A catering-equipment dealer leases machines to mid-price restaurants that are short of floor staff. It wants a waiter robot: a wheeled figure of a hostess in a long red dress, who carries dishes from the kitchen along a taped route, stops at the chosen table and speaks to the guest. Staff choose the table on the robot itself. It pauses for people in its way. Anyone can stop it by hand, and it must not restart by itself. One dealer's technician serves many restaurants, so daily wear must be dealt with on site. The dining room is dry, but the figure is wiped with damp cloths and the tray is washed.

The routes exist: magnetic tape 30 x 1.2 mm on hard floors, with 125 kHz coded cards. Kitchen doors are 800 mm wide and need 50 mm free on each side.

The maker is a small builder of service machines with fabrication, machining, plastics and assembly bays. Its suppliers cast, mould, laminate, extrude, forge, coat and make circuit boards.

| Target or limit | Value |
|---|---|
| Yearly volume | 150 |
| Works cost; all tooling | up to €3,000; up to €40,000 |
| Payload on the tray | 10 kg |
| Flat tray area; its height | at least 500 x 300 mm; 850 to 1,100 mm |
| Height of the figure | 1,550 mm |
| Width | up to 700 mm |
| Circle for turning on the spot | up to 1,600 mm |
| Mass | 48 kg |
| Speed | at least 0.6 m/s |
| Stop for a person, from full speed | within 0.5 m |
| Supply; mean power; run time | 24 V; 60 W; 8 h |
| Slope; unevenness under a wheel | 1 in 50; 3 mm |
| Guest leans on the tray's front edge | 200 N |
| Push at the head, 1,340 mm up | 100 N |
| Battery change by one person | 15 min |

The designer's answer:

**What guests do to a tall, narrow figure**

1. **Load cases.** My weight budget comes to about 51 kg (estimate), 500 N, with its centre over the drive axle. Dishes add 98 N, 433 mm ahead of the axle. The push at the head gives 100 N x 1.34 m = 134 N m. It is the hardest case, because the door limits the width to 700 mm.

**Turning with a tray held out in front**

2. **Two driven wheels at the middle, four castors.** The tray's corner swings at √(258² + 586²) + 50 = 690 mm, so the circle is 1,380 mm. With the driven axle 200 mm further back it would be 1,755 mm, which is too much. The castors stand in pairs on both sides of the tape, on a 280 mm radius.

3. **Sprung wheels.** Fixed wheels would hang free over a hollow, with the castors holding the robot up. Each wheel carrier slides on two 12 mm posts, 6 mm up and 6.5 mm down. Two springs give 2 x 21.5 mm x 1.7 N/mm = 73 N; with the unit's own weight about 90 N reaches the floor. A 3 mm hollow leaves 80 N.

4. **Motors.** Slope 12 N, rolling 18 N (3% assumed) and 0.25 m/s² of acceleration 15 N make 45 N. Two 2.7 N m gear motors on 125 mm wheels give 2 x 2.7 / 0.0625 = 86 N. At 110 rpm the robot does 0.72 m/s. An Oldham coupling keeps wheel load off the gearhead. The axle runs in two 6001 bearings, and the dished hub puts the tread's middle 2 mm from that of the outer bearing.

5. **Twelve acetal skids under the hem.** Sideways the castors stand only 107 mm out. Without skids the robot would tip over a drive wheel: 500 N x 0.21 m = 105 N m, less than 134. The skids hang 6 mm above the floor on a 320 mm radius, close to the hem's edge, and catch it at under 2 degrees of heel. Eight on a 310 mm radius would resist just 500 x 0.31 x cos 22.5° = 143 N m toward the gap between two of them, so four more stand at the sides.

6. **Lead batteries, low down.** Two 12 V 22 Ah blocks hold 528 Wh. Lithium would save about 8 kg, but it costs more, and the resistance to a backward push would fall from 130 to about 118 N m, and to a sideways one to 422 x 0.32 x cos 11.25° = 132. Will the buyer take the excess mass?

**Carrying dishes through a hollow woman**

7. **A steel frame inside, covers that carry no dishes.** Load-bearing arm shells would put every glued seam between tray and shoulder in the load path. Instead a 40 x 40 x 2 mast carries a shoulder beam, and a bent tube runs down each sleeve and forward under the tray.

8. **Arm tubes 20 x 3 in S355.** The guest's 200 N on the middle of the front edge, at 636 mm, plus dishes, tray and carrier (117 N at 433 mm), give 178 N m, or 91 N m in each arm's plane. If all of it reached the shoulder's bolt hole, where the section modulus is about 350 mm³, the stress would be 260 MPa. S235 would yield. The mast sees about 90 MPa at its upper cable ports.

9. **A tray that lifts off.** Four buttons under it hook into keyholes of a 5 mm aluminium carrier on rubber buffers. Pushed 20 mm toward the chest, the tray comes free for washing.

**A dress and a face for 150 a year**

10. **Skirt rotomoulded in PA6, 4 mm thick.** It narrows at the knee and widens again at the hips, so a formed skirt would need halves and a long seam. PA6 takes paint well. It swells by 0.7% when damp, 2.2 mm at the hem screws, so their slots allow 2.5 mm.

11. **Covers vacuum formed in ABS.** An injection tool for one torso half could use up the tooling budget. Laminated glass fibre has cheap moulds, but each shell costs hours of laying, filling and sanding. Only the small collar gets an injection tool. The hands are printed in nylon powder.

12. **Frame and chassis cut by laser, bent and welded,** which needs jigs but no moulds. Chassis plate and track bracket are aluminium, which leaves the tape's field alone.

**Seeing, stopping and being served**

13. **Sensing.** The track sensor hangs 24 mm above the floor, with the card reader behind it. Four ultrasonic heads look ahead and aside at 427 mm.

14. **Stopping.** The stop button drops a self-holding relay and shuts off both drivers; a second button resets the relay. There is no mechanical brake: a resistor across the motors slows the robot.

15. **Cables.** Motor leads have slack for the springs. One loom climbs inside the mast, with grommets in mast, deck and chest bracket, and a plug under the neck.

16. **Bought:** gear motors, couplings, bearings, castors, batteries, tablet, sensors, loudspeaker, switches, buffers.

**Making**
- Laser, with bends where needed: chassis, deck, bridges, battery bay, brackets, head frame, tray carrier.
- Sawn and welded: mast, beam, shoulder sleeves. The sleeves are drilled to size after welding.
- Turned or milled: axles, hubs, housings, posts, wheel carriers.
- Formed and trimmed: torso, helmet, visor, chin, face mask, arms, door, tray.

**Assembly**
1. Fit castors and sensors to the chassis, then posts, drive units, springs and deck.
2. Add battery bay, mast and board plate. Lower the skirt over them and screw it on through the skids.
3. Bolt on beam and chest bracket, clamp the arms, then fit collar and head.
4. Fit torso front and tablet, then torso back, tray carrier, tray and switch panel.
5. Put control board and batteries in through the back door.

Wheels drop out from below. Springs and bushes need the upper body, skirt, mast and deck off, which suits service on site only if they outlast the lease. Their life is to be worked out; if it is too short, the posts must come out from below.

**Check against the brief**
- Payload 10 kg: met. It loads the frame with 98 N x 0.433 m = 42 N m, against 178 N m when a guest leans on the tray.
- Tray: met, about 555 x 345 mm flat, 967 mm up.
- Height 1,550 mm: met. Width: met, 690 mm, or 695 with a damp skirt. Turning circle: met, 1,380 mm.
- Mass: missed, about 51 kg against 48, and the brakes and a longer hem add to that.
- Speed: met, 0.72 m/s.
- Stop within 0.5 m: to be tested. Rated torque would brake at 86 / 61 = 1.4 m/s². With a full tray the tail lifts at about 1.7 m/s², which rated torque reaches together with the 18 N of rolling drag, so the controller slows the wheels by 1.2 m/s², drag included. That takes 0.72² / 2.4 = 0.22 m and leaves 0.28 m, or 0.39 s, for the sensors' delay. The stop button's resistor brakes more gently and holds nothing on a slope. Each drive wheel needs a spring-applied brake that the stop relay holds open, strong enough for the slope but too weak to lift the tail. The motors' ends leave only 26 mm between them, too little for two brakes, so their place is to be worked out along with torque and current.
- Stop by hand: missed for a guest in front, as the only button is on the back; a second one must go in front. No restart: met, the relay stays off until it is reset, and then the robot waits for a new order.
- 24 V: met. 60 W: to be tested, with both brakes held open. 8 h: missed, barely with new blocks and clearly with old ones. 528 / 60 = 8.8 h at the blocks' rated capacity, but lead batteries lose about a tenth at this rate of discharge, which leaves 8.8 x 0.9 = 7.9 h, and about a fifth by ageing, which leaves 7.9 x 0.8 = 6.3 h. Larger blocks weigh more; will the buyer let it charge between lunch and dinner?
- Slope: met, 45 N of 86 N, at a grip of 45 / 180 = 0.25, which dry rubber gives. Unevenness: met by the drive wheels, which have 6 mm of travel or more each way. With a 3 mm bump under one castor the skids stay about 3 mm clear, but with such a hollow under a front one only about 1 mm, so their gap is to be worked out with the castors' tolerances. The low skids rule out steeper ramps and door sills.
- 200 N on the tray: met at the middle of the front edge, as far as standing and arms go: 200 x 0.40 = 80 N m act, and it takes 99 N m to tip the robot. Not shown at a corner, where one arm takes most of the load: about 300 MPa in the plain tube, but above 355 if all of it reached the bolt hole. The sleeve's share is to be worked out, and the tube thickened if need be. The tray's own edge is to be tested. The tail does rise by up to 14 mm, until the wheels reach their drop stops.
- 100 N at the head: missed. Pushed backward with an empty tray, just after a turn, the robot stands on rear castors 0.26 m back: 130 N m against 134. Pushed forward with a full tray it is worse, 99 N m on the front castors. Sideways the skids give 500 x 0.32 x cos 11.25° = 157 N m toward the gap between two of them. The heel takes a little of that, so the margin is to be tested; a wider hem would add to it, but the door doesn't allow one. Forward and backward, the castors must move out under a longer hem: in front to more than (134 + 42) / 598 = 0.295 m from the axle, measured at the floor, with a margin to be worked out.
- Battery change: to be tested. Four door screws, one clamp nut and four poles.
- Choosing the table, speech: tablet and loudspeaker are there, their software is to be written and tested. Damp cloths: the loudspeaker's grille and the microphone are open and need a waterproof mesh.
- Cost and tooling: not costed, which must be done before release. Lead batteries, formed covers, laser-cut plates and a bought tablet serve them.

**Next**

The model that follows lacks these changes; all three points hold up its release.
1. Redraw the hem with its castors and the skids in front and behind, then push the robot from all sides.
2. Fit the brakes, the front stop button and the waterproof mesh, then stop it on the slope.
3. Get the buyer's answers on mass and charging, and cost the robot and its tooling.

design.py (build123d, millimetres) builds the pieces and their assembly, and ends with product, the parts list, where each made piece names the folder of its shop programs. Its other words: bodies: what moves as one, the first standing still; joins: how the copies of a body hold; joints: a tree, each at 0 in the pose drawn; stops: copies that meet at the end of a range; rolls: how it runs on the floor; springs: their two ends; cables: drawn only; order: each copy with the way it comes from, and how far; show: about six seconds of the product at work; along: threaded on before the wire is fixed; in_place: wound, tied or threaded where it sits; carries: the load of its use; yearly: how many are made in a year; spec: the ratings, loads, sizes and flows of such a product; drives: what moves each axis; tools: tool points with their payload. Part 1 of 3:

FILE: design.py
"""Restaurant waiter robot: a rigid figure in a red dress that carries a tray along magnetic tape, on two sprung drive wheels and four castors.
It faces -y, and its left hand is at +x."""

import functools
import math

from build123d import *


# ---------------------------------------------------------------- sizes of the skin
HEM_Z, HEM_R, WAIST_Z, SKIRT_TOP, SKIRT_WALL, SKIRT_EDGE = 25, 345, 905, 934, 4, 11
RIVET_HOLE, RIVET_HEAD, RIVET_THREAD = 7, (10, 1), (9, 14.5)  # M5 blind rivet nuts
SKIRT_BOTTOM = HEM_Z + RIVET_HEAD[1]
# Skirt, one row where the outline turns: height, half width, front, back.
SKIRT_ROWS = [
    (SKIRT_BOTTOM + SKIRT_EDGE, HEM_R, -HEM_R, HEM_R), (85, HEM_R, -HEM_R, HEM_R),
    (125, 336, -334, 334), (165, 311, -304, 305), (205, 266, -253, 258), (245, 220, -195, 203), (290, 188, -155, 163),
    (352, 176, -139, 146), (424, 187, -140, 148), (526, 225, -158, 166), (622, 246, -160, 178), (698, 232, -143, 174),
    (769, 196, -117, 148), (840, 173, -107, 121), (878, 171, -109, 115), (892, 170, -109, 114), (WAIST_Z, 164, -104, 109),
    (SKIRT_TOP - SKIRT_EDGE, 164, -104, 109)]
HEM_OPENING, WAIST_OPENING = 592, (260, 140, 60)
# The skirt swells by 0.7% when damp: its screws stand in radial slots, and its waist slides in the torso
HEM_SCREW_R, HEM_SCREWS, HEM_PLAY = 320, 12, 2.5
SONAR_Z, SONAR_D, SONAR_BEZEL, SONAR_H, SONAR_ANGLES = 427, 22, 30, 9, (-62, -21, 21, 62)
SPEAKER_Z, GRILLE_HOLE, GRILLE_RINGS = 838, 4, ((0, 1), (25, 6), (50, 8))  # radius and count
PANEL_AT, PANEL_D, PANEL_T, PANEL_OPENING, PANEL_SCREW_R = (0, 168, 622), 134, 2, 88, 58  # switch panel
# The door in the back of the skirt, through which batteries and control board come out
DOOR_W, DOOR_SPAN, DOOR_FRONT, DOOR_WALL, DOOR_GAP, DOOR_SCREW_ANGLE, DOOR_HOLE = 440, (83, 476), 88, 2.5, 1.3, 150, 9
DOORWAY, DOOR_LAP = [(200, 110, 20), (200, 230, 40), (112, 312, 60), (112, 450, 20)], 12

# Torso: height, chest half width, front, back, crease beside the arm and its half width, arm's middle, outside and half depth.
COVER_WALL, SEAM, CUFF_Z, CUFF_TOP, NECK_Z = 3, 0.1, 960, 974, 1196
DRAFT = math.tan(math.radians(1.2))
TORSO_ROWS = [
    (882, 173, 110, 115, 198, 25, 274, 324, 50), (WAIST_Z, 173, 110, 115, 198, 25, 274, 324, 50), (940, 180, 116, 117, 202, 22, 274, 324, 50),
    (CUFF_TOP, 191, 127, 122, 206, 19, 274, 324, 50), (1020, 208, 139, 130, 213, 11, 274, 326, 53), (1070, 226, 141, 134, 217, 8, 271, 329, 57),
    (1115, 242, 134, 133, 217, 7, 266, 329, 60), (1145, 252, 123, 125, 214, 7, 252, 316, 55), (1165, 248, 105, 106, 198, 8, 226, 285, 42),
    (1180, 210, 84, 84, 158, 8, 174, 222, 26), (1189, 132, 69, 69, 96, 6, 104, 138, 14), (1194, 76, 64, 64, 56, 4, 60, 78, 8),
    (1202, 62, 60, 60, 46, 3, 48, 63, 6), (1214, 60, 59, 59, 45, 3, 47, 61, 6)]
ARMPIT_SIDE, ARMPIT_TOP, SLEEVE_INSIDE, SLEEVE_HOLE = ((170, 890), (177, 940), (202, 1010)), 1023, 226, 60
BACK_Y, STOP_AT, BUTTON_AT, BACK_SCREW_X, BACK_SCREW_ZS = 120, (-36, 1088), (36, 1088), 50, (1125, 1002)  # the flat of the back, and what is on it
STOP_WINDOW, BUTTON_WINDOW = 42, 28  # the back comes off over both buttons
# Inside the torso's seam lie ribs, which follow the shoulder (x, height, radius) and the armpit; bosses tie both halves to the shoulder beam
SHOULDER_LINE = [(80, 1190), (215, 1179, 600), (278, 1165, 140), (313, 1147, 50), (325, 1122, 20), (325, 1054, 90), (319, 970)]
RIB_T, RIB_DEPTH, RIB_PLAY, RIB_NECK_X, RIB_SLEEVE_Z, RIB_WAIST_Z = 12, 8, 0.15, 95, 985, 945
BOSS_X, BOSS_D, BOSS_L, BOSS_MITRE, BOSS_THREAD, BOSS_FLOOR, BOSS_WELL = 249, 18, 33.3, 9, 20, 8, 11
TABLET_AT, TABLET_LEAN, TABLET, GLASS, SCREEN = (0, -158, 1079), 8, (296, 148, 14), (254, 122, 1.5), (224, 98)
SIDE_KEYS, GLASS_KEYS = [(136, 34 - 14 * k) for k in range(3)], [(90 * k, -55) for k in (-1, 0, 1)]
PLINTH, PLINTH_DRAFT, PLINTH_BLEND, VESA, TABLET_LEAD_HOLE = (314, 166, 14), 10, 6, (75, 35), 25  # VESA MIS-C, M4

# Head: height, half width, depth before and behind the seam.
HEAD_Y, HEAD_BOTTOM, HEAD_TOP = -14, 1209, 1550
HEAD_ROWS = [
    (1194, 34, 34, 32), (1218, 62, 62, 56), (1242, 96, 97, 82), (1270, 137, 130, 113), (1300, 171, 153, 140), (1335, 194, 167, 161),
    (1378, 202, 171, 171), (1420, 196, 166, 167), (1460, 178, 149, 153), (1495, 148, 123, 128), (1525, 105, 87, 92),
    (1540, 68, 56, 60), (1548, 31, 26, 27), (HEAD_TOP, 8, 7, 7)]
# The visor's edges as seen from the front, from the middle outward: x, height, radius.
BROW_LINE = [(0, 1479, 12), (90, 1507, 165), (172, 1467, 70), (214, 1372, 0)]
CHIN_LINE = [(0, 1280, 12), (60, 1262, 150), (150, 1293, 220), (214, 1348, 0)]
VISOR_BACK, VISOR_GAP = -76, 0.3
BEAD_W, BOND_LINE = 20, 1  # the adhesive under the visor's edge
MASK_WALL, MASK_BACK, MASK_SPAN, WINDOW, WINDOW_Z, WINDOW_Y = 2.5, -58, (1238, 1530), (226, 144, 26), 1373, -130
FACE_OPENING, FACE_BOARD, FACE_SCREWS = (196, 116, 22), (208, 124), (196, 112)
FACE_LEAD, EAR_PLUG_X, BOARD_T, BOARD_CORNER, STANDOFF = (0, 44), 11, 2, 4, 10
EYE_DOTS = [(x, 16 + 5.5 * k) for k in range(5) for x in (23 + 7 * k, 90 - 7 * k)]  # from the middle of the window
FACE_DOTS = [(side * x, z) for side in (1, -1) for x, z in EYE_DOTS] + [(10 * k, -53 + 3.5 * abs(k)) for k in range(-3, 4)]
EAR_X, EAR_Z, EAR_D, EAR_H, LENS_D, LENS_RISE, LENS_SEAT, EAR_FLOOR, EAR_SCREWS = 194, 1371, 106, 18, 70, 7, 12, 3, (24, 36)
LENS_BEZEL = (6, 2)  # width and height of the rim round the lens's dome
EAR_ROUND, EAR_LAMP_HOLE, LENS_RING, LENS_GROOVE = 12, 8, (68, 1.5), (2, 4)  # the lens is held by an O-ring, squeezed 27%
COLLAR_R, COLLAR_SPIGOT, COLLAR_TOP, COLLAR_LEAN, COLLAR_FLOOR, MIC_Z, MIC_D = 70, 48, 1225, 10, 1185, 1204, 9.7

# Arm, in its own plane, which is turned inward about the upper arm: inner edge (y, z), outer edge (y, z), half width.
ARM_X, ARM_TURN, ARM_WALL, WRIST_Y = 274, 12, 2.5, -320
ARM_ROWS = [
    (-50, 978, 50, 978, 50), (-50, 945, 50, 945, 50), (-48, 915, 50, 895, 49), (-48, 888, 47, 843, 47), (-54, 872, 24, 806, 45),
    (-68, 868, -26, 794, 44), (-95, 873, -74, 798, 42), (-170, 895, -154, 828, 38), (-255, 924, -248, 866, 33),
    (WRIST_Y, 945, WRIST_Y, 892, 31), (WRIST_Y - 18, 950, WRIST_Y - 18, 899, 31)]
# Hand, palm up under the tray: y, half width, underside, top
PALM_ROWS = [(WRIST_Y - SEAM, 31, 892, 945), (-350, 33, 901, 950), (-395, 43, 909, 953), (-445, 47, 914, 953), (-485, 46, 918, 953), (-502, 40, 927, 950)]
FINGERS, FINGER_ZS, FINGER_R, THUMB = ((-32, -538), (-11, -556), (11, -562), (32, -552)), (939, 945), 10, ((26, -385, 932), (74, -455, 942))
HAND_WALL, KNUCKLE_Y, SPIGOT, SPIGOT_GAP = 1.5, -478, 12, 0.5
TRAY, TRAY_Y, TRAY_Z, TRAY_RIM, TRAY_SLOPE, TRAY_WALL = (616, 406, 20), -433, 965, 9, 45, 2.5
TRAY_CORNER = 50

# ---------------------------------------------------------------- sizes of the running gear
PLATE_T, CHASSIS_D, CHASSIS_T = 3, 670, 6
WHEEL_D, WHEEL_W, RIM_D, WHEEL_X, WHEEL_SLOT = 125, 32, 105, 210, (108, 130)  # a wheel slides off its axle and drops through the slot
AXLE_Z = WHEEL_D / 2
CARRIER, CARRIER_X, POCKET_D, MOTOR_WALL = (40, 128, 50), 144, 42, 6  # the carrier's inner face is the motor's flange
MOTOR_PILOT, MOTOR_PCD, HOUSING_PCD = 25, 32, 54  # face of a 42 mm planetary gearhead
HOUSING_X, HOUSING_FLANGE, HOUSING_NOSE, HOUSING_END, SPIGOT_L = CARRIER_X + CARRIER[0], (64, 6), 38, 215, 4
BEARING, BEARING_XS, LIP_D, CIRCLIP = (12, 28, 8), (186, 204), 24, (29.4, 1.3)  # 6001-2RS; groove to DIN 472
COUPLING_X, COUPLING, SET_SCREW_XS, SET_SCREW_L, SHAFT_FLAT = 155, (25, 26, 9), (159.5, 176.5), 8, 3
AXLE_X, AXLE_END, AXLE_TAIL, AXLE_COLLAR, AXLE_FLAT = 172, 237.5, 10, 15, 9
HUB_X, HUB_END, HUB_BOSS, DISH_D, KEY, KEY_X = 218, 238, 28, 93, (16, 4, 2.5, 1.8), 227.5  # key DIN 6885 A 4 x 4 x 16
POST_D, POST_X, POST_Y, BUSH_D, BUMP, STOP_T = 12, CARRIER_X + CARRIER[0] / 2, 49, 14, 6, 5
DECK_Z, PILLAR_D, RETAINER_T = 150, 16, 4
POST_L, POST_THREAD, PILLAR_THREAD, CARRIER_THREAD, AXLE_THREAD, AXLE_FLAT_L = DECK_Z - HEM_Z, 18, 20, 12, 13, 9
POST_SPIGOT, POST_SPIGOT_L, TOMMY_D, TOMMY_Z = 9, 2.5, 4, 100
# 1.7 N/mm: 90 N on each wheel. The castors keep two thirds of the weight, so the tail stays down when it brakes with a full tray.
SPRING_WIRE, SPRING_D, SPRING_COILS, SPRING_FREE = 2, 26, 7, 80
CARRIER_TOP = AXLE_Z + CARRIER[2] / 2
BUSH_FLANGE = 1  # the spring stands on the carrier, round the upper bush's flange
SPRING_L = DECK_Z - RETAINER_T - CARRIER_TOP
DROP = AXLE_Z - CARRIER[2] / 2 - BUSH_FLANGE - HEM_Z - STOP_T
CASTOR_R, CASTOR_ANGLE = 280, 22.5  # two in front and two behind, on both sides of the tape
CASTOR_H, CASTOR_D, CASTOR_TRAIL, CASTOR_PLATE, CASTOR_SHEET, CASTOR_BOLTS, CASTOR_WELL = 70, 50, 23, 60, 2, (48, 48), 104
BRIDGE, BRIDGE_BOLTS = (CASTOR_WELL / 2, 82, 64), (142, 40)  # half width inside, half width over the feet, length
SKID_D, SKID_SOLE, SKID_WELL, SKID_GAP = 24, 15, (11, 5.5), 6  # the skids hang so far above the floor
BATTERY, BATTERY_Y, BATTERY_GAP, BAY_T, BAY_H, PAD_T = (181, 77, 167), 108, 12, 1.5, 28, 2
BAY_SCREWS, CLAMP, CLAMP_Y, CLAMP_ROD_L = 54, (260, 42, 16), 97, 195
LINK_FUSE, LINK_FUSE_Y = (36, 14, 28), 79
BATTERY_Z = HEM_Z + BAY_T + PAD_T
TRACK_SENSOR, TRACK_Y, TRACK_Z, TRACK_SCREW_X, TRACK_FOOT_X, THIN_T = (160, 20, 25), 161, 24, 60, 101, 2
READER, READER_Y, READER_PLATE, READER_SCREW_X = (80, 50, 14), -104, (200, 50), (30, 92)
SENSOR_WINDOW, SENSOR_WINDOW_Y = (166, 116, 3), -117
MAST_FOOT, MAST_BOLTS, FOOT_T = (126, 116), (100, 90), 6
FRONT_PILLAR = (128, -184)
PILLARS = [(x * MAST_BOLTS[0] / 2, y * MAST_BOLTS[1] / 2) for y in (1, -1) for x in (1, -1)] + [(x * FRONT_PILLAR[0], FRONT_PILLAR[1]) for x in (1, -1)]
POSTS = [(x * POST_X, x * y * POST_Y) for x in (1, -1) for y in (1, -1)]
DECK_GROMMET, GROMMET_HOLE = (108, -110), 20
DECK_TOP, DECK_WINDOW, DECK_WINDOW_Y = DECK_Z + PLATE_T, (150, 80, 15), -130
CONTROL_BOARD, CONTROL_Z, CONTROL_SCREWS = (170, 110), 365, (160, 100)
BOARD_PLATE, BOARD_PLATE_DROP, CLIP, CLIP_AT = (244, 146, 8), 18, (22, 20, 7), (108, -68)
RESISTOR, RESISTOR_AT, RESISTOR_SCREWS, RESISTOR_FOOT, RESISTOR_TAG = (50, 14.5, 16), (0, -72), (39.7, 21.4), 2.5, 34  # 50 W aluminium case
# The control board's sockets: place on the board.
SOCKETS = {"supply": (58, 47), "charger": (36, 48), "tablet": (14, 48), "face": (-10, 48), "button": (-32, 48), "stop": (-54, 48), "left motor": (-77, 14), "right motor": (77, 14),
           "track": (-77, -22), "reader": (77, -22), "brake": (30, 19),
           **{f"sonar {k + 1}": (54 - 36 * k, -48) for k in range(4)}}

# ---------------------------------------------------------------- sizes of the frame
MAST_W, TUBE_WALL, MAST_Z, BEAM_Z, BEAM_H, BEAM_L = 40, 2, DECK_TOP + FOOT_T, 1112, 30, 584
MAST_PORTS, MAST_CAP, CAP_T, BEAM_BOLT_X, NECK_BOLT_X = (450, 1010), (130, 50), 12, 51, 32
MAST_PAD, PAD_SCREWS, GUSSET = (30, 40), 20, (34, 80, 6)  # gusset: foot, height, clipped corners
BEAM_TOP, BEAM_SLEEVE = BEAM_Z + BEAM_H, (14, 9, BEAM_H - TUBE_WALL)
CHEST_W, CHEST_BOTTOM, NECK_POST_L, NECK_LEAD, CHEST_GROMMET = 124, (1028, 992), 40, (0, -29), (0, -50)
NECK_POSTS, NECK_PLUG, NECK_PLUG_Z, DRIVER_HOLE = (32, 58), (8, 7, 26), 1048, 16
ARM_TUBE, ARM_TUBE_WALL, ARM_BEND_R, TUBE_TOP, ELBOW_Z, FOREARM_RISE, PALM_Z, TUBE_TIP_Y = 20, 3, 40, BEAM_TOP + 2, 803, 20, 932, -490
SHOULDER_PIPE, SHOULDER_SPAN, SHOULDER_BOLT_Z, SHOULDER_WINDOW = (26.9, 3.2), (1066, 1146), 1098, 13  # 3/4 inch heavy pipe, EN 10255
SHOULDER_Y = ARM_TUBE / 2 + SHOULDER_PIPE[1] - SHOULDER_PIPE[0] / 2  # the arm's tube lies against the back of the pipe's bore
WRIST_BEND_Y = -(PALM_Z - ELBOW_Z) / math.tan(math.radians(FOREARM_RISE))
BUFFER_D, BUFFER_H, BUFFER_YS, HAND_WASHER, TRAY_CARRIER_T = 20, 15, (-368, -477), (12, 6.4, 1.6), 5
BUFFER_Z, HAND_SCREW_Z = TRAY_Z - TRAY_CARRIER_T - BUFFER_H, PALM_Z - ARM_TUBE / 2 - HAND_WASHER[2]
TRAY_CARRIER, TRAY_WINDOWS = (500, 300, 25), ((72, (132, 112)), (227, (26, 112)))
TRAY_BUTTONS, BUTTON_NECK, BUTTON_HEAD, KEYHOLE_L, TRAY_SINK = (352, 210), 14, (24, 3), 20, 13.5  # countersink for ISO 10642 M6
SPEAKER_Y, SPEAKER_CUT, SPEAKER_PITCH, SPEAKER_PAD_Z = -88, 61, 53, 908
HEAD_FRAME_Z, HEAD_BAR = 1338, 52
NECK_PILLAR_L = HEAD_FRAME_Z - BEAM_TOP - PLATE_T
EAR_TAB = COVER_WALL + 0.55  # from the ear's seat to the frame
EAR_LAMP_DEPTH = EAR_TAB + PLATE_T + 1
SWITCH_AT, SOCKET_AT, FUSE_AT = (26, 6), (-26, 6), (0, 26)  # on the switch panel
PANEL_HOLES = {"stop": 22.3, "button": 22.2, "switch": 22.2, "socket": 16.2, "fuse": 12.5}
CLEAR = {3: 3.4, 4: 4.5, 5: 5.5, 6: 6.6, 8: 9}
PITCH = {3: 0.5, 4: 0.7, 5: 0.8, 6: 1, 8: 1.25}
CLINCH = {4: (5.4, 7.9, 2), 6: (8.7, 11, 4)}  # shank, body, height
LARGE_WASHER = {4: (12, 4.3, 1), 5: (15, 5.3, 2), 6: (17, 6.4, 3)}  # M4 to ISO 7093; M5 and M6, which span wide holes, to DIN 7349

# ---------------------------------------------------------------- planes and places
FOOT = (Align.CENTER, Align.CENTER, Align.MIN)
HANG = (Align.CENTER, Align.CENTER, Align.MAX)
FLIP = Rot(180, 0, 0)
SIDES = (1, -1)


def facing(origin, normal):
    """A plane that looks along a normal, with its y axis upward."""
    return Plane(origin, Vector(0, 0, 1).cross(Vector(normal)), normal)


def lean(angle, way):
    return (0, way * math.cos(math.radians(angle)), math.sin(math.radians(angle)))


def grid(across, along):
    return [(x * across / 2, y * along / 2) for y in SIDES for x in SIDES]


def circle(radius, count, start=0.0):
    return [(radius * math.cos(a), radius * math.sin(a)) for a in (math.radians(start + 360 * k / count) for k in range(count))]


TABLET_PLANE = facing(TABLET_AT, lean(TABLET_LEAN, -1))
PANEL_SEAT = facing(PANEL_AT, (0, 1, 0))
PANEL_PLANE = PANEL_SEAT.offset(RIVET_HEAD[1])
BACK_PLANE = facing((0, BACK_Y, 0), (0, 1, 0))
BUTTON_PLANE = BACK_PLANE.offset(-COVER_WALL)
WINDOW_PLANE = facing((0, WINDOW_Y, WINDOW_Z), (0, -1, 0))
FACE_PLANE = WINDOW_PLANE.offset(-MASK_WALL - STANDOFF - BOARD_T)
PAD_PLANES = [facing((0, -MAST_W / 2, SPEAKER_PAD_Z), (0, -1, 0)), facing((0, MAST_W / 2, CONTROL_Z), (0, 1, 0))]
PLATE_PLANE = PAD_PLANES[1].offset(FOOT_T + PLATE_T)
CONTROL_PLANE = PLATE_PLANE.offset(STANDOFF)
SPEAKER_PLANE = facing((0, SPEAKER_Y, SPEAKER_Z), (0, -1, 0))
MIC_PLANE = facing((0, -COLLAR_R, MIC_Z), (0, -1, 0))
EAR_PLANES = [facing((side * EAR_X, HEAD_Y, EAR_Z), (side, 0, 0)) for side in SIDES]
ARM_PLACES = [Location((side * ARM_X, 0, 0), (0, 0, -side * ARM_TURN)) for side in SIDES]
BUFFER_SPOTS = [(arm * Pos(0, y, 0)).position for arm in ARM_PLACES for y in BUFFER_YS]
NECK_SPOTS = [(side * NECK_BOLT_X, 0) for side in SIDES]
BACK_SPOTS = [(side * BACK_SCREW_X, z) for z in BACK_SCREW_ZS for side in SIDES]
BOSS_SPOTS = [(side * BOSS_X, 0) for side in SIDES]
BEAM_FRONT, BEAM_BACK = [facing((0, way * MAST_W / 2, BEAM_Z + BEAM_H / 2), (0, way, 0)) for way in (-1, 1)]
CASTOR_PLACES = [Rot(0, 0, -end * side * CASTOR_ANGLE) * Pos(0, end * CASTOR_R) for end in (-1, 1) for side in SIDES]
GRILLE = [spot for radius, count in GRILLE_RINGS for spot in circle(radius, count, -90)]
HEM_SPOTS = [spot for k, spot in enumerate(circle(HEM_SCREW_R, 16)) if k % 8 not in (3, 5)]  # all round, except where the castors stand


# ---------------------------------------------------------------- lofting
def blend(rows, count, crowd=0.0):
    """Rows on smooth curves through the given ones, which never overshoot; crowd (0 to 1) sets them closer at both ends."""
    steps = [math.hypot(b[0] - a[0], max(abs(v - u) for u, v in zip(a[1:], b[1:]))) for a, b in zip(rows, rows[1:])]
    rates = [[(v - u) / h for u, v in zip(a, b)] for a, b, h in zip(rows, rows[1:], steps)]
    slopes = [rates[0], *([2 * p * q / (p + q) if p * q > 0 else 0 for p, q in zip(a, b)] for a, b in zip(rates, rates[1:])), rates[-1]]
    out = []
    for f in (i / (count - 1) for i in range(count)):
        s, k = sum(steps) * (f + crowd * (math.sin(f * math.pi / 2) ** 2 - f)), 0
        while k < len(steps) - 1 and s > steps[k]:
            s, k = s - steps[k], k + 1
        t, h = s / steps[k], steps[k]
        out.append([(1 + 2 * t) * (1 - t) ** 2 * a + t * (1 - t) ** 2 * h * p + t * t * (3 - 2 * t) * b + t * t * (t - 1) * h * q
                    for a, b, p, q in zip(rows[k], rows[k + 1], slopes[k], slopes[k + 1])])
    return out


def rounded(row, radius):
    """Rows that turn the skirt's last one in to a flat end; the radius is negative at the bottom."""
    z, half, front, back = row
    turns = [(radius * math.sin(t), abs(radius) * (1 - math.cos(t))) for t in (math.radians(a) for a in (22, 44, 63, 78, 90))]
    return [(z + up, half - less, front + less, back - less) for up, less in turns]


def around(count):
    """Sine and cosine at even steps round a section, none of them on a seam."""
    return [(math.sin(t), math.cos(t)) for t in (2 * math.pi * (k + 0.5) / count for k in range(count))]


def skirt_section(z, half, front, back):
    return [Vector(half * s, (front + back) / 2 + (back - front) / 2 * c, z) for s, c in around(24)]


def head_section(z, half, front, back):
    return [Vector(half * s, HEAD_Y + ((back + front) / 2 + (back - front) / 2 * c) * c, z) for s, c in around(16)]


def arm_section(inner_y, inner_z, outer_y, outer_z, half):
    inner, outer = Vector(0, inner_y, inner_z), Vector(0, outer_y, outer_z)
    return [(inner + outer) / 2 + (inner - outer) / 2 * c + Vector(half * s, 0, 0) for s, c in around(12)]


def palm_section(y, half, under, top):
    full = 1 - min((WRIST_Y - y) / 300, 0.3)  # round at the wrist, flat at the knuckles
    return [Vector(half * math.copysign(abs(s) ** full, s), y, (under + top) / 2 + (top - under) / 2 * math.copysign(abs(c) ** full, c)) for s, c in around(12)]


def torso_section(z, chest, front, back, crease, gap, middle, side, arm):
    """Chest and both arms as three ovals that flow into each other."""
    def oval(x, half, depth, full=2.0):
        return depth * max(1 - abs(x / half) ** full, 0) ** (1 / full)

    def thick(x, depth):
        return (oval(x, chest, depth, 2 + min(max(z - 930, 0) / 250, 0.4)) ** 5 + oval(x - middle, side - middle, arm) ** 5 + oval(x, side, 16) ** 5) ** 0.2

    xs = [(crease - gap) * math.sin(math.pi / 2 * (k + 0.5) / 5.7) for k in range(6)]
    xs += [crease + gap + (side - crease - gap) * math.sin(math.pi / 2 * (k + 0.3) / 4.8) ** 2 for k in range(5)]
    left = [Vector(x, thick(x, back), z) for x in xs] + [Vector(x, -thick(x, front), z) for x in xs[::-1]]
    return left + [Vector(-p.X, p.Y, z) for p in left[::-1]]


def heading(before, here, after):
    """The way that a smooth curve runs at the middle one of three points."""
    a, b = here - before, after - here
    return (a * b.length ** 2 + b * a.length ** 2 if a.length and b.length else a + b).normalized()


def loop(ring, ways):
    """A closed curve through points, in the directions given there."""
    n = len(ring)
    spans = [(p - ring[k - 1]).length / 1.5 / (1 + math.sqrt((1 + ways[k].dot(ways[k - 1])) / 2)) for k, p in enumerate(ring)]
    return [Edge.make_bezier(ring[k - 1], ring[k - 1] + ways[k - 1] * min(spans[k], 1.8 * spans[k - 1]), p - ways[k] * min(spans[k], 1.8 * spans[(k + 1) % n]), p) for k, p in enumerate(ring)]


def skin(sections, wall=0.0, fine=False):
    """A solid lofted through the sections; with wall, the room that far inside it, which fine sets out at twice as many points."""
    ways = [[heading(ring[k - 1], p, ring[(k + 1) % len(ring)]) for k, p in enumerate(ring)] for ring in sections]
    if fine:
        marks = [[(edge, f) for edge in loop(ring, way) for f in (0.5, 1)] for ring, way in zip(sections, ways)]
        sections, ways = [[edge @ f for edge, f in ring] for ring in marks], [[edge % f for edge, f in ring] for ring in marks]
    wires = []
    for i, ring in enumerate(sections):
        below, above, n = sections[max(i - 1, 0)], sections[min(i + 1, len(sections) - 1)], len(ring)
        up = (ring[n // 3] - ring[0]).cross(ring[2 * n // 3] - ring[0]).normalized()
        ring = [p - heading(below[k], p, above[k]).cross(ways[i][k]).normalized() * wall for k, p in enumerate(ring)]
        if i in (0, len(sections) - 1):  # the ends stay flat
            level = sum(p.dot(up) for p in ring) / n
            ring = [p + up * (level - p.dot(up)) for p in ring]
        wires.append(Wire(loop(ring, [(way + up * heading(ring[k - 1], ring[k], ring[(k + 1) % n]).dot(up)).normalized() for k, way in enumerate(ways[i])])))
    return Solid.make_loft(wires)


def outline(corners):
    """A flat face through corners (x, y) or (x, y, radius)."""
    face = Face(Wire.make_polygon([c[:2] for c in corners]))
    for x, y, *radius in corners:
        if any(radius):
            face = face.fillet_2d(radius[0], [face.vertices().sort_by_distance((x, y, 0))[0]])
    return face if face.normal_at().Z > 0 else -face


def both_sides(line):
    """A line from the middle outward, completed by its mirror image."""
    return [(-x, *rest) for x, *rest in line[:0:-1]] + line


def slab(x=(-500, 500), y=(-700, 500), z=(0, 1600)):
    return Solid.make_box(x[1] - x[0], y[1] - y[0], z[1] - z[0], Plane((x[0], y[0], z[0])))


def through(face):
    """A face drawn as seen from the front, run right through the robot."""
    return Solid.extrude(Plane.XZ.offset(-400) * face, (0, -800, 0))


def tapered(plane, size, depth, draft, edge):
    """A block with round corners that widens by its draft from its face, on the plane, backward; the face's edge is rounded."""
    with BuildPart() as block:
        for z in (0, depth):
            grow = z * math.tan(math.radians(draft))
            with BuildSketch(plane.offset(-z)):
                RectangleRounded(size[0] + 2 * grow, size[1] + 2 * grow, size[2] + grow)
        loft(ruled=True)
        fillet(block.faces().sort_by(Axis(plane.origin, plane.z_dir))[-1].edges(), edge)
    return block.part


def grown(size, by):
    return (size[0] + 2 * by, size[1] + 2 * by, size[2] + by)


def inset(wall, draft):
    """How far the outline of a drafted block's face moves when the whole block loses a wall."""
    return wall * math.tan(math.radians(45 - draft / 2))


def skirt_place(z, angle):
    """The plane that touches the skirt at this height, so many degrees round from the front."""
    rows = sorted(blend(SKIRT_ROWS, 300), key=lambda row: abs(row[0] - z))[:2]
    s, c = math.sin(math.radians(angle)), math.cos(math.radians(angle))
    a, b = sorted((Vector(half * s, (front + back) / 2 - (back - front) / 2 * c, height) for height, half, front, back in rows), key=lambda p: p.Z)
    return facing(a + (b - a) * ((z - a.Z) / (b.Z - a.Z)), Vector(rows[0][1] * c, (rows[0][3] - rows[0][2]) / 2 * s, 0).cross(b - a).normalized())


SONAR_PLANES = [skirt_place(SONAR_Z, angle) for angle in SONAR_ANGLES]
DOOR_PLANES = [skirt_place(z, side * DOOR_SCREW_ANGLE) for z in (DOOR_SPAN[0] + DOOR_LAP, DOOR_SPAN[1] - DOOR_LAP) for side in SIDES]


# ---------------------------------------------------------------- the skin's solid bodies; with wall, the room inside each
@functools.cache
def skirt_body(wall=0.0):
    rows = rounded(SKIRT_ROWS[0], -SKIRT_EDGE)[::-1] + blend(SKIRT_ROWS, 42, 0.88) + rounded(SKIRT_ROWS[-1], SKIRT_EDGE)
    with BuildPart() as body:
        add(skin([skirt_section(*row) for row in rows], wall))
        with BuildSketch(PANEL_SEAT.offset(-wall)):  # the flat for the switch panel
            Rectangle(320, 260)
        extrude(amount=40, mode=Mode.SUBTRACT)
    return body.part


def armpit_outline(by):
    """The gap between the chest and the left sleeve, and all that lies under the sleeve, grown by so much."""
    low, middle, high = [(x - by, z + by / 4) for x, z in ARMPIT_SIDE]
    inside, end, arch = SLEEVE_INSIDE + by, CUFF_TOP + by, ARMPIT_SIDE[2][1] - 4
    with BuildSketch() as gap:
        with BuildLine():
            ThreePointArc(low, middle, high)
            ThreePointArc(high, ((high[0] + inside) / 2, ARMPIT_TOP + by), (inside, arch))
            Polyline((inside, arch), (inside, end), (360, end), (360, WAIST_Z - 45), (low[0], WAIST_Z - 45), low)
        make_face()
    return gap.face()


def armpit(wall):
    """It has draft both ways from the seam."""
    with BuildPart() as gap:
        for y in (-200, 0, 200):
            with BuildSketch(Plane.XZ.offset(y)):
                add(armpit_outline(wall + abs(y) * DRAFT))
        loft(ruled=True)
    return gap.part


@functools.cache
def torso_body(wall=0.0):
    with BuildPart() as body:
        add(skin([torso_section(*row) for row in blend(TORSO_ROWS, 32)], wall, fine=wall > 0))
        add(tapered(TABLET_PLANE.offset(-TABLET[2] - wall), grown(PLINTH, -inset(wall, PLINTH_DRAFT)), 110, PLINTH_DRAFT, PLINTH_BLEND - wall))
        fillet(body.edges(Select.NEW), PLINTH_BLEND + wall)
        add(armpit(wall), mode=Mode.SUBTRACT)
        add(armpit(wall).mirror(Plane.YZ), mode=Mode.SUBTRACT)
        add(slab(y=(BACK_Y - wall, 300)), mode=Mode.SUBTRACT)
    return body.part


@functools.cache
def head_body(wall=0.0):
    with BuildPart() as body:
        add(skin([head_section(*row) for row in blend(HEAD_ROWS, 20)], wall))
        with BuildSketch():  # flats for the ears, with draft both ways from the seam
            side = [(EAR_X - wall - abs(y) * DRAFT, HEAD_Y + y) for y in (-200, 0, 200)]
            add(outline(side + [(-x, y) for x, y in side[::-1]]))
        extrude(amount=HEAD_TOP + 10, mode=Mode.INTERSECT)
    return body.part


@functools.cache
def mask_body(wall=0.0):
    floor = WINDOW_PLANE.offset(-wall)
    with BuildPart() as body:
        add(head_body(COVER_WALL + BOND_LINE + wall))
        add(tapered(Plane(floor.origin, floor.x_dir, -floor.z_dir), grown(WINDOW, inset(wall, 6)), 90, 6, 3 + wall), mode=Mode.SUBTRACT)
    return body.part


@functools.cache
def arm_body(wall=0.0):
    return skin([arm_section(*row) for row in blend(ARM_ROWS, 30)], wall)


@functools.cache
def tray_body(wall=0.0):
    """The dish from below, with a flat flange that reaches past the rim."""
    depth, turn = TRAY[2] - TRAY_WALL, inset(wall, TRAY_SLOPE)
    floor = grown((*TRAY[:2], TRAY_CORNER), -TRAY_RIM - depth * math.tan(math.radians(TRAY_SLOPE)) - turn)
    with BuildPart() as body:
        add(tapered(Plane((0, 0, wall), (1, 0, 0), (0, 0, -1)), floor, depth, TRAY_SLOPE, 10 - wall))
        with Locations((0, 0, depth + wall)):
            Box(TRAY[0] + 80, TRAY[1] + 80, 30, align=FOOT)
        fillet(body.edges().filter_by_position(Axis.Z, depth + wall - 0.01, depth + wall + 0.01).filter_by(lambda e: abs(e.center().X) < TRAY[0] / 2 and abs(e.center().Y) < TRAY[1] / 2), 3 + wall)
    return body.part


def holes(plane, spots, d, depth=30):
    """Round holes square to a plane, as far before it as behind it."""
    return [Solid.make_cylinder(d / 2, 2 * depth, Plane(plane.from_local_coords((x, y, -depth)), plane.x_dir, plane.z_dir)) for x, y in spots]


# Holes that are drilled in the shells: plane, places, diameter, depth.
SKIRT_HOLES = [(Plane((0, 0, SKIRT_BOTTOM), (1, 0, 0), (0, 0, -1)), HEM_SPOTS, RIVET_HOLE, 8), *((plane, [(0, 0)], RIVET_HOLE, 8) for plane in DOOR_PLANES),
               (PANEL_SEAT, [(0, 0)], PANEL_OPENING, 10), (PANEL_SEAT, circle(PANEL_SCREW_R, 4, 45), RIVET_HOLE, 8),
               (facing((0, -116, SPEAKER_Z), (0, -1, 0)), GRILLE, GRILLE_HOLE, 22), *((plane, [(0, 0)], SONAR_D, 10) for plane in SONAR_PLANES)]
DOOR_HOLES = [(plane.offset(DOOR_GAP + DOOR_WALL), [(0, 0)], DOOR_HOLE, 6) for plane in DOOR_PLANES]
SLEEVE_HOLES = [(Plane((0, 0, CUFF_TOP), (1, 0, 0), (0, 0, -1)), [(side * ARM_X, 0) for side in SIDES], SLEEVE_HOLE, 8)]
CHEST_HOLES = [(TABLET_PLANE.offset(-TABLET[2]), grid(*VESA), CLEAR[4], 8), (TABLET_PLANE.offset(-TABLET[2]), [(0, 0)], TABLET_LEAD_HOLE, 8)]
BACK_HOLES = [(BACK_PLANE, [STOP_AT], STOP_WINDOW, 8), (BACK_PLANE, [BUTTON_AT], BUTTON_WINDOW, 8), (BACK_PLANE, BACK_SPOTS, CLEAR[5], 8),
              (BEAM_BACK.offset(BOSS_L + 2 * COVER_WALL), BOSS_SPOTS, BOSS_WELL + 1, 12)]
MASK_HOLES = [(WINDOW_PLANE, grid(*FACE_SCREWS), CLEAR[3], 6)]


def ear_holes(way):
    """The ears' screws and lamps in the helmet's front (-1) or back (1)."""
    return [hole for side, plane in zip(SIDES, EAR_PLANES) for hole in (
        (plane, [(side * way * EAR_SCREWS[0] / 2, up * EAR_SCREWS[1] / 2) for up in SIDES], CLEAR[4], 6), (plane, [(0, 0)], EAR_LAMP_HOLE, 6))]


def drilled(table):
    return [tool for row in table for tool in holes(*row)]


def visor_outline():
    return outline(both_sides(BROW_LINE) + both_sides(CHIN_LINE)[::-1])


def chin_outline():
    return outline(both_sides(CHIN_LINE) + [(CHIN_LINE[-1][0], 1160), (-CHIN_LINE[-1][0], 1160)])


def doorway():
    return outline(DOORWAY + [(-x, z, r) for x, z, r in DOORWAY[::-1]])


def hem_opening():
    """Round, with a bay for each castor and its bridge."""
    with BuildSketch() as opening:
        for side in SIDES:
            Rectangle(2 * BRIDGE[1] + 8, 2 * HEM_R, rotation=side * CASTOR_ANGLE)
        Circle(CASTOR_R + CASTOR_WELL / 2, mode=Mode.INTERSECT)
        Circle(HEM_OPENING / 2)
        fillet(opening.vertices().filter_by(lambda corner: abs(corner.Y) > 1), 6)
    return opening.face()


# ---------------------------------------------------------------- shells and covers
def make_skirt():
    with BuildPart() as skirt:
        add(skirt_body())
        add(skirt_body(SKIRT_WALL), mode=Mode.SUBTRACT)
        with BuildSketch(Plane.XY.offset(SKIRT_BOTTOM)):
            add(hem_opening())
        with BuildSketch(Plane.XY.offset(SKIRT_TOP)):
            RectangleRounded(*WAIST_OPENING)
        extrude(amount=8, both=True, mode=Mode.SUBTRACT)
        add(through(doorway()) & slab(y=(0, 400)), mode=Mode.SUBTRACT)
        add(drilled(SKIRT_HOLES), mode=Mode.SUBTRACT)
    return skirt.part


def make_door():
    """It laps over the doorway, so the skirt's shrinkage doesn't matter."""
    with BuildPart() as door:
        add(skirt_body(-DOOR_GAP - DOOR_WALL))
        add(slab((-DOOR_W / 2, DOOR_W / 2), (DOOR_FRONT, 400), DOOR_SPAN), mode=Mode.INTERSECT)
        add(skirt_body(-DOOR_GAP), mode=Mode.SUBTRACT)
        add(drilled(DOOR_HOLES), mode=Mode.SUBTRACT)
    return door.part


def torso_half(way, table):
    keep = slab(y=sorted((way * SEAM, way * 300)), z=(WAIST_Z, NECK_Z))
    with BuildPart() as half:
        add(torso_body())
        add(keep, mode=Mode.INTERSECT)
        add(torso_body(COVER_WALL), mode=Mode.SUBTRACT)
        add(drilled(SLEEVE_HOLES + table), mode=Mode.SUBTRACT)
    return half.part


def make_torso_front():
    return torso_half(-1, CHEST_HOLES)


def make_torso_back():
    return torso_half(1, BACK_HOLES)


def make_shoulder_rib():
    """Half of its thickness is bonded into the torso's front; the other half is the tongue that the back slides onto."""
    room = outline([*SHOULDER_LINE, (SHOULDER_LINE[0][0], SHOULDER_LINE[-1][1])])
    with BuildPart() as rib:
        with BuildSketch():
            add(room)
            offset(amount=-RIB_DEPTH, mode=Mode.SUBTRACT)
            with Locations((RIB_NECK_X, RIB_SLEEVE_Z)):
                Rectangle(300, 300, align=Align.MIN, mode=Mode.INTERSECT)
        extrude(amount=RIB_T / 2, both=True)
    return rib.part


def make_armpit_rib():
    """The same along the flank, and round into the sleeve."""
    gap = armpit_outline(COVER_WALL + RIB_T / 2 * DRAFT + RIB_PLAY)
    with BuildPart() as rib:
        with BuildSketch():
            add(gap)
            offset(amount=RIB_DEPTH, kind=Kind.INTERSECTION)
            add(gap, mode=Mode.SUBTRACT)
            with Locations((0, RIB_WAIST_Z), (SLEEVE_INSIDE, RIB_SLEEVE_Z + 1)):
                Rectangle(400, 200, align=(Align.MIN, Align.MAX), mode=Mode.SUBTRACT)
        extrude(amount=RIB_T / 2, both=True)
    return rib.part


def shoulder_boss():
    """It stands on the beam; its mitred end is bonded into the shell, with the frame as the jig."""
    with BuildPart() as boss:
        Cylinder(BOSS_D / 2, 2 * BOSS_L, align=FOOT)
        split(bisect_by=Plane.XY.offset(BOSS_L).rotated((BOSS_MITRE, 0, 0)), keep=Keep.BOTTOM)
    return boss.part


def make_front_boss():
    with BuildPart() as boss:
        add(shoulder_boss())
        Cylinder(3, BOSS_THREAD, align=FOOT, mode=Mode.SUBTRACT)
    return boss.part


def make_back_boss():
    with BuildPart() as boss:
        add(shoulder_boss())
        with Locations((0, 0, BOSS_L)):
            CounterBoreHole(CLEAR[6] / 2, BOSS_WELL / 2, BOSS_L - BOSS_FLOOR)
    return boss.part


@functools.cache
def head_half(way):
    with BuildPart() as half:
        add(head_body())
        add(slab(y=sorted((HEAD_Y + way * SEAM, way * 300)), z=(HEAD_BOTTOM, 1600)), mode=Mode.INTERSECT)
        add(head_body(COVER_WALL), mode=Mode.SUBTRACT)
    return half.part


def make_helmet_back():
    with BuildPart() as helmet:
        add(head_half(1))
        add(drilled(ear_holes(1)), mode=Mode.SUBTRACT)
    return helmet.part


def make_helmet_front():
    with BuildPart() as helmet:
        add(head_half(-1))
        add(through(visor_outline()) & slab(y=(-300, VISOR_BACK)), mode=Mode.SUBTRACT)
        add(Pos(0, 0, SEAM) * through(chin_outline()), mode=Mode.SUBTRACT)
        add(drilled(ear_holes(-1)), mode=Mode.SUBTRACT)
    return helmet.part


def make_chin():
    with BuildPart() as chin:
        add(head_half(-1))
        add(through(chin_outline()), mode=Mode.INTERSECT)
    return chin.part


def visor_edge():
    return Face(visor_outline().outer_wire().offset_2d(-VISOR_GAP))


def make_visor():
    with BuildPart() as visor:
        add(head_half(-1))
        add(through(visor_edge()) & slab(y=(-300, VISOR_BACK - VISOR_GAP)), mode=Mode.INTERSECT)
    return visor.part


def make_face_bead():
    """Helmet front, visor and chin lie face down in their forming tool, which sets them flush; the mask is pressed into this bead, which takes up the scatter of their walls."""
    outer, inner = [through(Face(visor_outline().outer_wire().offset_2d(side * BEAD_W / 2))) for side in SIDES]
    with BuildPart() as bead:
        add(head_body(COVER_WALL))
        add(outer & slab(y=(-300, VISOR_BACK + BEAD_W / 2)), mode=Mode.INTERSECT)
        add(head_body(COVER_WALL + BOND_LINE), mode=Mode.SUBTRACT)
        add(inner & slab(y=(-300, VISOR_BACK - BEAD_W / 2)), mode=Mode.SUBTRACT)
    return bead.part


def make_face_mask():
    """The black liner that helmet, visor and chin are bonded to; the face board is screwed on behind its opening."""
    with BuildPart() as mask:
        add(mask_body())
        add(slab(y=(-300, MASK_BACK), z=MASK_SPAN), mode=Mode.INTERSECT)
        add(mask_body(MASK_WALL), mode=Mode.SUBTRACT)
        with BuildSketch(WINDOW_PLANE):
            RectangleRounded(*FACE_OPENING)
        extrude(amount=2 * MASK_WALL, both=True, mode=Mode.SUBTRACT)
        add(drilled(MASK_HOLES), mode=Mode.SUBTRACT)
    return mask.part


def arm_half(way):
    with BuildPart() as half:
        add(arm_body())
        add(slab(x=sorted((way * SEAM, way * 100)), y=(WRIST_Y, 100), z=(700, CUFF_Z - SEAM)), mode=Mode.INTERSECT)
        add(arm_body(ARM_WALL), mode=Mode.SUBTRACT)
    return half.part


def make_arm_left_half():
    return arm_half(1)


def make_arm_right_half():
    return arm_half(-1)


def make_tray():
    with BuildPart() as tray:
        add(tray_body())
        add(tray_body(TRAY_WALL), mode=Mode.SUBTRACT)
        with BuildSketch():
            RectangleRounded(*TRAY[:2], TRAY_CORNER)
        extrude(amount=TRAY[2] + 1, mode=Mode.INTERSECT)
    return tray.part


def finger(root, tip, radius):
    way = Vector(tip) - Vector(root)
    with BuildPart() as bone:
        with BuildSketch(Plane.XZ):
            SlotOverall(way.length + 2 * radius, 2 * radius, rotation=90)
            split(bisect_by=Plane.YZ)
        revolve(axis=Axis.Z)
    return Plane(Vector(root) + way / 2, z_dir=way).location * bone.part


def hand_body(wall=0.0):
    with BuildPart() as body:
        add(skin([palm_section(*row) for row in blend(PALM_ROWS, 12)], wall) & slab(y=(PALM_ROWS[-1][0] + wall - 0.01, WRIST_Y - 3 * bool(wall))))
        add(arm_body(ARM_WALL + SPIGOT_GAP + wall) & slab(y=(WRIST_Y - 1 - 3 * bool(wall), WRIST_Y + SPIGOT + wall)))  # spigot in the forearm
        add([finger((x * 0.95, KNUCKLE_Y, FINGER_ZS[0]), (x * 1.1, tip, FINGER_ZS[1]), FINGER_R - wall) for x, tip in FINGERS] + [finger(*THUMB, FINGER_R + 1 - wall)])
    return body.part


@functools.cache
def make_left_hand():
    """A thin glove over the arm's tube; two screws, whose washers lie on the tube, draw the tray's buffers onto its bosses."""
    with BuildPart() as bosses:
        with Locations(*[(0, y, PALM_Z) for y in BUFFER_YS]):
            Cylinder(BUFFER_D / 2 + 3, 30, align=FOOT)
            Cylinder(8, 30, align=HANG)
    with BuildPart() as hand:
        add(hand_body())
        add(hand_body(HAND_WALL) - bosses.part, mode=Mode.SUBTRACT)
        with BuildSketch(Plane.XZ.offset(-WRIST_Y - 2 * SPIGOT)):
            with Locations((0, PALM_Z)):
                Circle(ARM_TUBE / 2 + 0.15)
        extrude(amount=WRIST_Y + 2 * SPIGOT - TUBE_TIP_Y + 1, mode=Mode.SUBTRACT)
        with Locations(*[(0, y, 0) for y in BUFFER_YS]):
            Cylinder(CLEAR[6] / 2, TRAY_Z, align=FOOT, mode=Mode.SUBTRACT)
            Cylinder(HAND_WASHER[0] / 2 + 0.4, PALM_Z, align=FOOT, mode=Mode.SUBTRACT)
            with Locations((0, 0, BUFFER_Z)):
                Cylinder(BUFFER_D / 2 + 1.5, 20, align=FOOT, mode=Mode.SUBTRACT)
    return hand.part


def make_right_hand():
    with BuildPart() as hand:
        add(make_left_hand())
        mirror(about=Plane.YZ, mode=Mode.REPLACE)
    return hand.part


def turned(points):
    """A solid of revolution about z through corners (radius, z) or (radius, z, fillet)."""
    with BuildPart() as piece:
        with BuildSketch(Plane.XZ):
            add(outline(points))
        revolve(axis=Axis.Z)
    return piece.part


def cuff_profile():
    """From the end that lies in the arm: plug and rim; the rim's edge and the neck in the sleeve; the dish and the bore."""
    bore, neck, plug, rim, top = ARM_TUBE / 2 + 0.1, SLEEVE_HOLE / 2 - 2, ARM_ROWS[0][4] - ARM_WALL - SPIGOT_GAP, ARM_ROWS[0][4] + 1, CUFF_TOP - CUFF_Z - 1
    below = [(plug - 1, -SPIGOT), (plug, 2 - SPIGOT), (plug, 0), (rim - 0.6, 0), (rim, 0.6)]
    above = [(rim, top - 0.6), (rim - 0.6, top), (neck, top), (neck, top + 7), (neck - 1, top + 8)]
    return below, above, [(bore, top + 8), (bore, top - 3), (bore + 1, top - 4), (plug - 4, top - 4), (plug - 4, -SPIGOT)]


def make_cuff():
    """It sits on the arm's tube and centres the arm's shell; it stands clear of the sleeve, which so takes none of the tray's load."""
    return turned(sum(cuff_profile(), []))


COLLAR_PLANE = Plane((0, 0, COLLAR_TOP), z_dir=lean(90 + COLLAR_LEAN, 1))
MIC_HOLES = [(MIC_PLANE, [(0, 0)], MIC_D + 0.1, 5)]


def collar_body(wall=0.0):
    """A spigot in the torso's neck, and the band above it, both with draft."""
    floor, ledge, top = COLLAR_FLOOR + wall, NECK_Z + SEAM + 0.85 * wall, COLLAR_TOP + 25
    spigot, band = COLLAR_SPIGOT - wall, COLLAR_R - wall
    return turned([(0, floor), (spigot - (ledge - floor) * DRAFT, floor, 4 - wall), (spigot, ledge, 0.5 + wall), (band + (ledge - MIC_Z) * DRAFT, ledge, 1 - wall / 6),
                   (band + (top - MIC_Z) * DRAFT, top), (0, top)])


def moulded_collar():
    with BuildPart() as collar:
        add(collar_body())
        split(bisect_by=COLLAR_PLANE, keep=Keep.BOTTOM)
        add(collar_body(COVER_WALL), mode=Mode.SUBTRACT)
        add(head_body(-0.2) & slab(z=(HEAD_BOTTOM - 1, COLLAR_TOP + 45)), mode=Mode.SUBTRACT)  # the seat for the head
        floor = Plane.XY.offset(COLLAR_FLOOR)
        add(drilled([(floor, grid(*NECK_POSTS), CLEAR[4], 8), (floor, [NECK_LEAD], 12, 8), (floor, NECK_SPOTS, PILLAR_D + 2, 8)]), mode=Mode.SUBTRACT)
    return collar.part


def make_collar():
    with BuildPart() as collar:
        add(moulded_collar())
        add(drilled(MIC_HOLES), mode=Mode.SUBTRACT)
    return collar.part


EAR_WELL = [(LENS_D / 2 + 0.6, EAR_H), (LENS_D / 2 + 0.1, EAR_H - 0.5), (LENS_D / 2 + 0.1, LENS_SEAT), (LENS_D / 2 - 3, LENS_SEAT), (LENS_D / 2 - 3, EAR_FLOOR), (EAR_LAMP_HOLE / 2, EAR_FLOOR)]


def make_ear_ring():
    with BuildPart() as ring:
        add(turned([(EAR_LAMP_HOLE / 2, 0), (EAR_D / 2, 0), (EAR_D / 2, EAR_H, EAR_ROUND), *EAR_WELL]))
        with GridLocations(*EAR_SCREWS, 2, 2):
            Hole(CLEAR[4] / 2)
    return ring.part


LENS_TOP, LENS_RIM = EAR_H - LENS_SEAT + LENS_RISE, EAR_H - LENS_SEAT + LENS_BEZEL[1]
LENS_EDGE = [(LENS_D / 2, LENS_RIM - 1), (LENS_D / 2 - 1, LENS_RIM), (LENS_D / 2 - LENS_BEZEL[0], LENS_RIM)]


def make_ear_lens():
    with BuildPart() as lens:
        with BuildSketch(Plane.XZ):
            with BuildLine():
                groove = [(LENS_D / 2, LENS_GROOVE[0]), (LENS_RING[0] / 2, LENS_GROOVE[0]), (LENS_RING[0] / 2, LENS_GROOVE[1]), (LENS_D / 2, LENS_GROOVE[1])]
                Polyline((0, LENS_TOP), (0, 0), (LENS_D / 2, 0), *groove, *LENS_EDGE)
                TangentArc((0, LENS_TOP), LENS_EDGE[-1], tangent=(1, 0))
            make_face()
        revolve(axis=Axis.Z)
    return lens.part


def make_switch_panel():
    with BuildPart() as panel:
        with BuildSketch():
            Circle(PANEL_D / 2)
            with PolarLocations(PANEL_SCREW_R, 4, 45):
                Circle(CLEAR[6] / 2, mode=Mode.SUBTRACT)
            for at, name in ((SWITCH_AT, "switch"), (SOCKET_AT, "socket"), (FUSE_AT, "fuse")):
                with Locations(at):
                    Circle(PANEL_HOLES[name] / 2, mode=Mode.SUBTRACT)
        extrude(amount=PANEL_T)
    return panel.part


# ---------------------------------------------------------------- chassis and frame
def strip(line, t):
    """The section of a sheet folded along a middle line, with an inside radius of one thickness."""
    points = [Vector(*p) for p in line]
    ways = [(b - a).normalized() for a, b in zip(points, points[1:])]
    edges = {1: [], -1: []}
    for p, a, b in zip(points, ways[:1] + ways, ways + ways[-1:]):
        mitre, turn = Vector(-a.Y - b.Y, a.X + b.X) / (1 + a.dot(b)), a.cross(b).Z
        for side in SIDES:
            corner = p + mitre * (side * t / 2)
            edges[side].append((corner.X, corner.Y, 0 if abs(turn) < 1e-6 else t if turn * side > 0 else 2 * t))
    return outline(edges[1] + edges[-1][::-1])


def hat(inside, height, feet, t):
    """The section of a bridge with two feet on z = 0."""
    half = [(inside + t / 2, height + t / 2), (inside + t / 2, t / 2), (feet, t / 2)]
    return strip([(-x, z) for x, z in half[::-1]] + half, t)


def pierce(*rows):
    """Round holes in the sketch that is being drawn: (places, diameter), ..."""
    return [Pos(x, y) * Face(Wire.make_circle(d / 2)) for spots, d in rows for x, y in spots]


BRIDGE_SPOTS = [tuple((place * Pos(x, y)).position)[:2] for place in CASTOR_PLACES for x, y in grid(*BRIDGE_BOLTS)]

BAY_SPOTS = [(0, BATTERY_Y + BAY_SCREWS / 2), (0, BATTERY_Y - BAY_SCREWS / 2), (0, CLAMP_Y)]
TRACK_SPOTS = [(side * TRACK_FOOT_X, -TRACK_Y) for side in SIDES]
READER_SPOTS = [(side * READER_SCREW_X[1], READER_Y) for side in SIDES]
RESISTOR_FEET = [(side * RESISTOR_SCREWS[0] / 2, side * RESISTOR_SCREWS[1] / 2) for side in SIDES]
RESISTOR_SPOTS = [(RESISTOR_AT[0] + x, RESISTOR_AT[1] + y) for x, y in RESISTOR_FEET]
PAD_SPOTS = [(0, side * PAD_SCREWS / 2) for side in SIDES]
DECK_GROMMETS = [(side * DECK_GROMMET[0], DECK_GROMMET[1]) for side in SIDES]


def make_chassis_plate():
    """Aluminium, so that it doesn't bend the tape's field; its window keeps 20 or more from the card reader."""
    with BuildPart() as plate:
        with BuildSketch():
            Circle(CHASSIS_D / 2)
            for place in CASTOR_PLACES:  # the castors' wells open to the rim
                SlotCenterPoint(place.position * CHASSIS_D / 2 / CASTOR_R, place.position, CASTOR_WELL, mode=Mode.SUBTRACT)
            with Locations((0, SENSOR_WINDOW_Y)):
                RectangleRounded(*SENSOR_WINDOW, mode=Mode.SUBTRACT)
            with GridLocations(2 * (HOUSING_X - 2) + WHEEL_SLOT[0], 0, 2, 1):
                RectangleRounded(*WHEEL_SLOT, 6, mode=Mode.SUBTRACT)
            for x, y in HEM_SPOTS:
                with Locations((x, y)):
                    SlotCenterToCenter(2 * HEM_PLAY, CLEAR[6], rotation=math.degrees(math.atan2(y, x)), mode=Mode.SUBTRACT)
            add(pierce((POSTS, POST_SPIGOT), (PILLARS, CLEAR[8]), (BRIDGE_SPOTS + BAY_SPOTS, CLINCH[6][0]), (TRACK_SPOTS + READER_SPOTS, 3)), mode=Mode.SUBTRACT)
        extrude(amount=-CHASSIS_T)
    return plate.part


SKID_H = HEM_Z - CHASSIS_T - SKID_GAP
SKID = [(SKID_SOLE / 2, 0), (SKID_D / 2, SKID_H - 4), (SKID_D / 2, SKID_H)]


def make_skid():
    """The washer of a hem screw. Pushed hard from the side, the robot heels by less than 2 degrees, and then stands on these."""
    return turned([*SKID, (CLEAR[5] / 2, SKID_H), (CLEAR[5] / 2, SKID_WELL[1]), (SKID_WELL[0] / 2, SKID_WELL[1]), (SKID_WELL[0] / 2, 0)])


def make_deck():
    half = [(FRONT_PILLAR[0] + 16, FRONT_PILLAR[1] - 16, 14), (POST_X + 16, -POST_Y - 16, 40), (POST_X + 16, POST_Y + 16, 14)]
    with BuildPart() as deck:
        with BuildSketch():
            add(outline([(-x, y, r) for x, y, r in half[::-1]] + half))
            with Locations((0, DECK_WINDOW_Y)):
                RectangleRounded(*DECK_WINDOW, mode=Mode.SUBTRACT)
            with GridLocations(2 * SET_SCREW_XS[1], 0, 2, 1):  # a long key reaches the couplings, so motors and axles come out with the deck on
                SlotCenterToCenter(2 * (SET_SCREW_XS[1] - SET_SCREW_XS[0]), 12, mode=Mode.SUBTRACT)
            add(pierce((POSTS, POST_SPIGOT), (PILLARS, CLEAR[8]), (DECK_GROMMETS, GROMMET_HOLE), ([(110, 0), (-110, 0)], 60)), mode=Mode.SUBTRACT)
        extrude(amount=PLATE_T)
    return deck.part


def make_castor_bridge():
    with BuildPart() as bridge:
        with BuildSketch(Plane.XZ):
            add(hat(BRIDGE[0], CASTOR_H - HEM_Z, BRIDGE[1], PLATE_T))
        extrude(amount=BRIDGE[2] / 2, both=True)
        with GridLocations(*BRIDGE_BOLTS, 2, 2):
            Hole(CLEAR[6] / 2)
        with GridLocations(*CASTOR_BOLTS, 2, 2):
            Hole(CLEAR[6] / 2)
    return bridge.part


def make_battery_bay():
    """A tray that holds both blocks all round."""
    halves = (BATTERY[0] + BATTERY_GAP / 2 + 1, BATTERY[1] / 2 + 1)
    with BuildPart() as bay:
        for plane, half, length in ((Plane.XZ, *halves), (Plane.YZ, *halves[::-1])):
            wall = half + BAY_T / 2
            with BuildSketch(plane):
                add(strip([(-wall, BAY_H), (-wall, BAY_T / 2), (wall, BAY_T / 2), (wall, BAY_H)], BAY_T))
            extrude(amount=length - 3 * BAY_T, both=True)
        with Locations(*[(x, y - BATTERY_Y) for x, y in BAY_SPOTS]):
            Hole(CLEAR[6] / 2)
    return bay.part


def make_battery_pad():
    with BuildPart() as pad:
        with BuildSketch():
            RectangleRounded(BATTERY[0] - 8, BATTERY[1] - 8, 5)
        extrude(amount=PAD_T)
    return pad.part


def make_battery_clamp():
    """An angle that hooks over the front edge of both blocks, so it can't turn; a nut on the rod between them draws it down, whatever their height."""
    length, width, height = CLAMP
    front = BATTERY_Y - BATTERY[1] / 2 - THIN_T - 0.2 - CLAMP_Y
    with BuildPart() as clamp:
        with BuildSketch(Plane.YZ):
            add(strip([(front + THIN_T / 2, THIN_T - height), (front + THIN_T / 2, THIN_T / 2), (front + width, THIN_T / 2)], THIN_T))
        extrude(amount=length / 2, both=True)
        Hole(CLEAR[6] / 2)
    return clamp.part


def make_track_bracket():
    """Aluminium, so that it doesn't bend the tape's field."""
    with BuildPart() as bracket:
        with BuildSketch(Plane.XZ):
            add(hat(TRACK_SENSOR[0] / 2 + 3, TRACK_Z + TRACK_SENSOR[2] - HEM_Z, TRACK_FOOT_X + 9, THIN_T))
        extrude(amount=TRACK_SENSOR[1] / 2, both=True)
        for x, d in ((TRACK_FOOT_X, 3), (TRACK_SCREW_X, 4)):
            with GridLocations(2 * x, 0, 2, 1):
                Hole(CLEAR[d] / 2)
    return bracket.part


def make_reader_plate():
    with BuildPart() as plate:
        with BuildSketch():
            RectangleRounded(*READER_PLATE, 8)
            add(pierce(*[([(x, 0), (-x, 0)], CLEAR[d]) for x, d in zip(READER_SCREW_X, (4, 3))]), mode=Mode.SUBTRACT)
        extrude(amount=-PLATE_T)
    return plate.part


def tapped_rod(d, length, thread, depth):
    with BuildPart() as rod:
        Cylinder(d / 2, length, align=FOOT)
        chamfer(rod.edges().filter_by(GeomType.CIRCLE), 0.5)
        Cylinder(thread / 2, depth, align=FOOT, mode=Mode.SUBTRACT)
        with Locations((0, 0, length)):
            Cylinder(thread / 2, depth, align=HANG, mode=Mode.SUBTRACT)
    return rod.part


def post_end():
    """From the lower end: the spigot, and its shoulder."""
    spigot = POST_SPIGOT / 2 - 0.02
    return [(spigot - 0.4, -POST_SPIGOT_L), (spigot, 0.4 - POST_SPIGOT_L), (spigot, 0), (POST_D / 2 - 0.3, 0), (POST_D / 2, 0.3)]
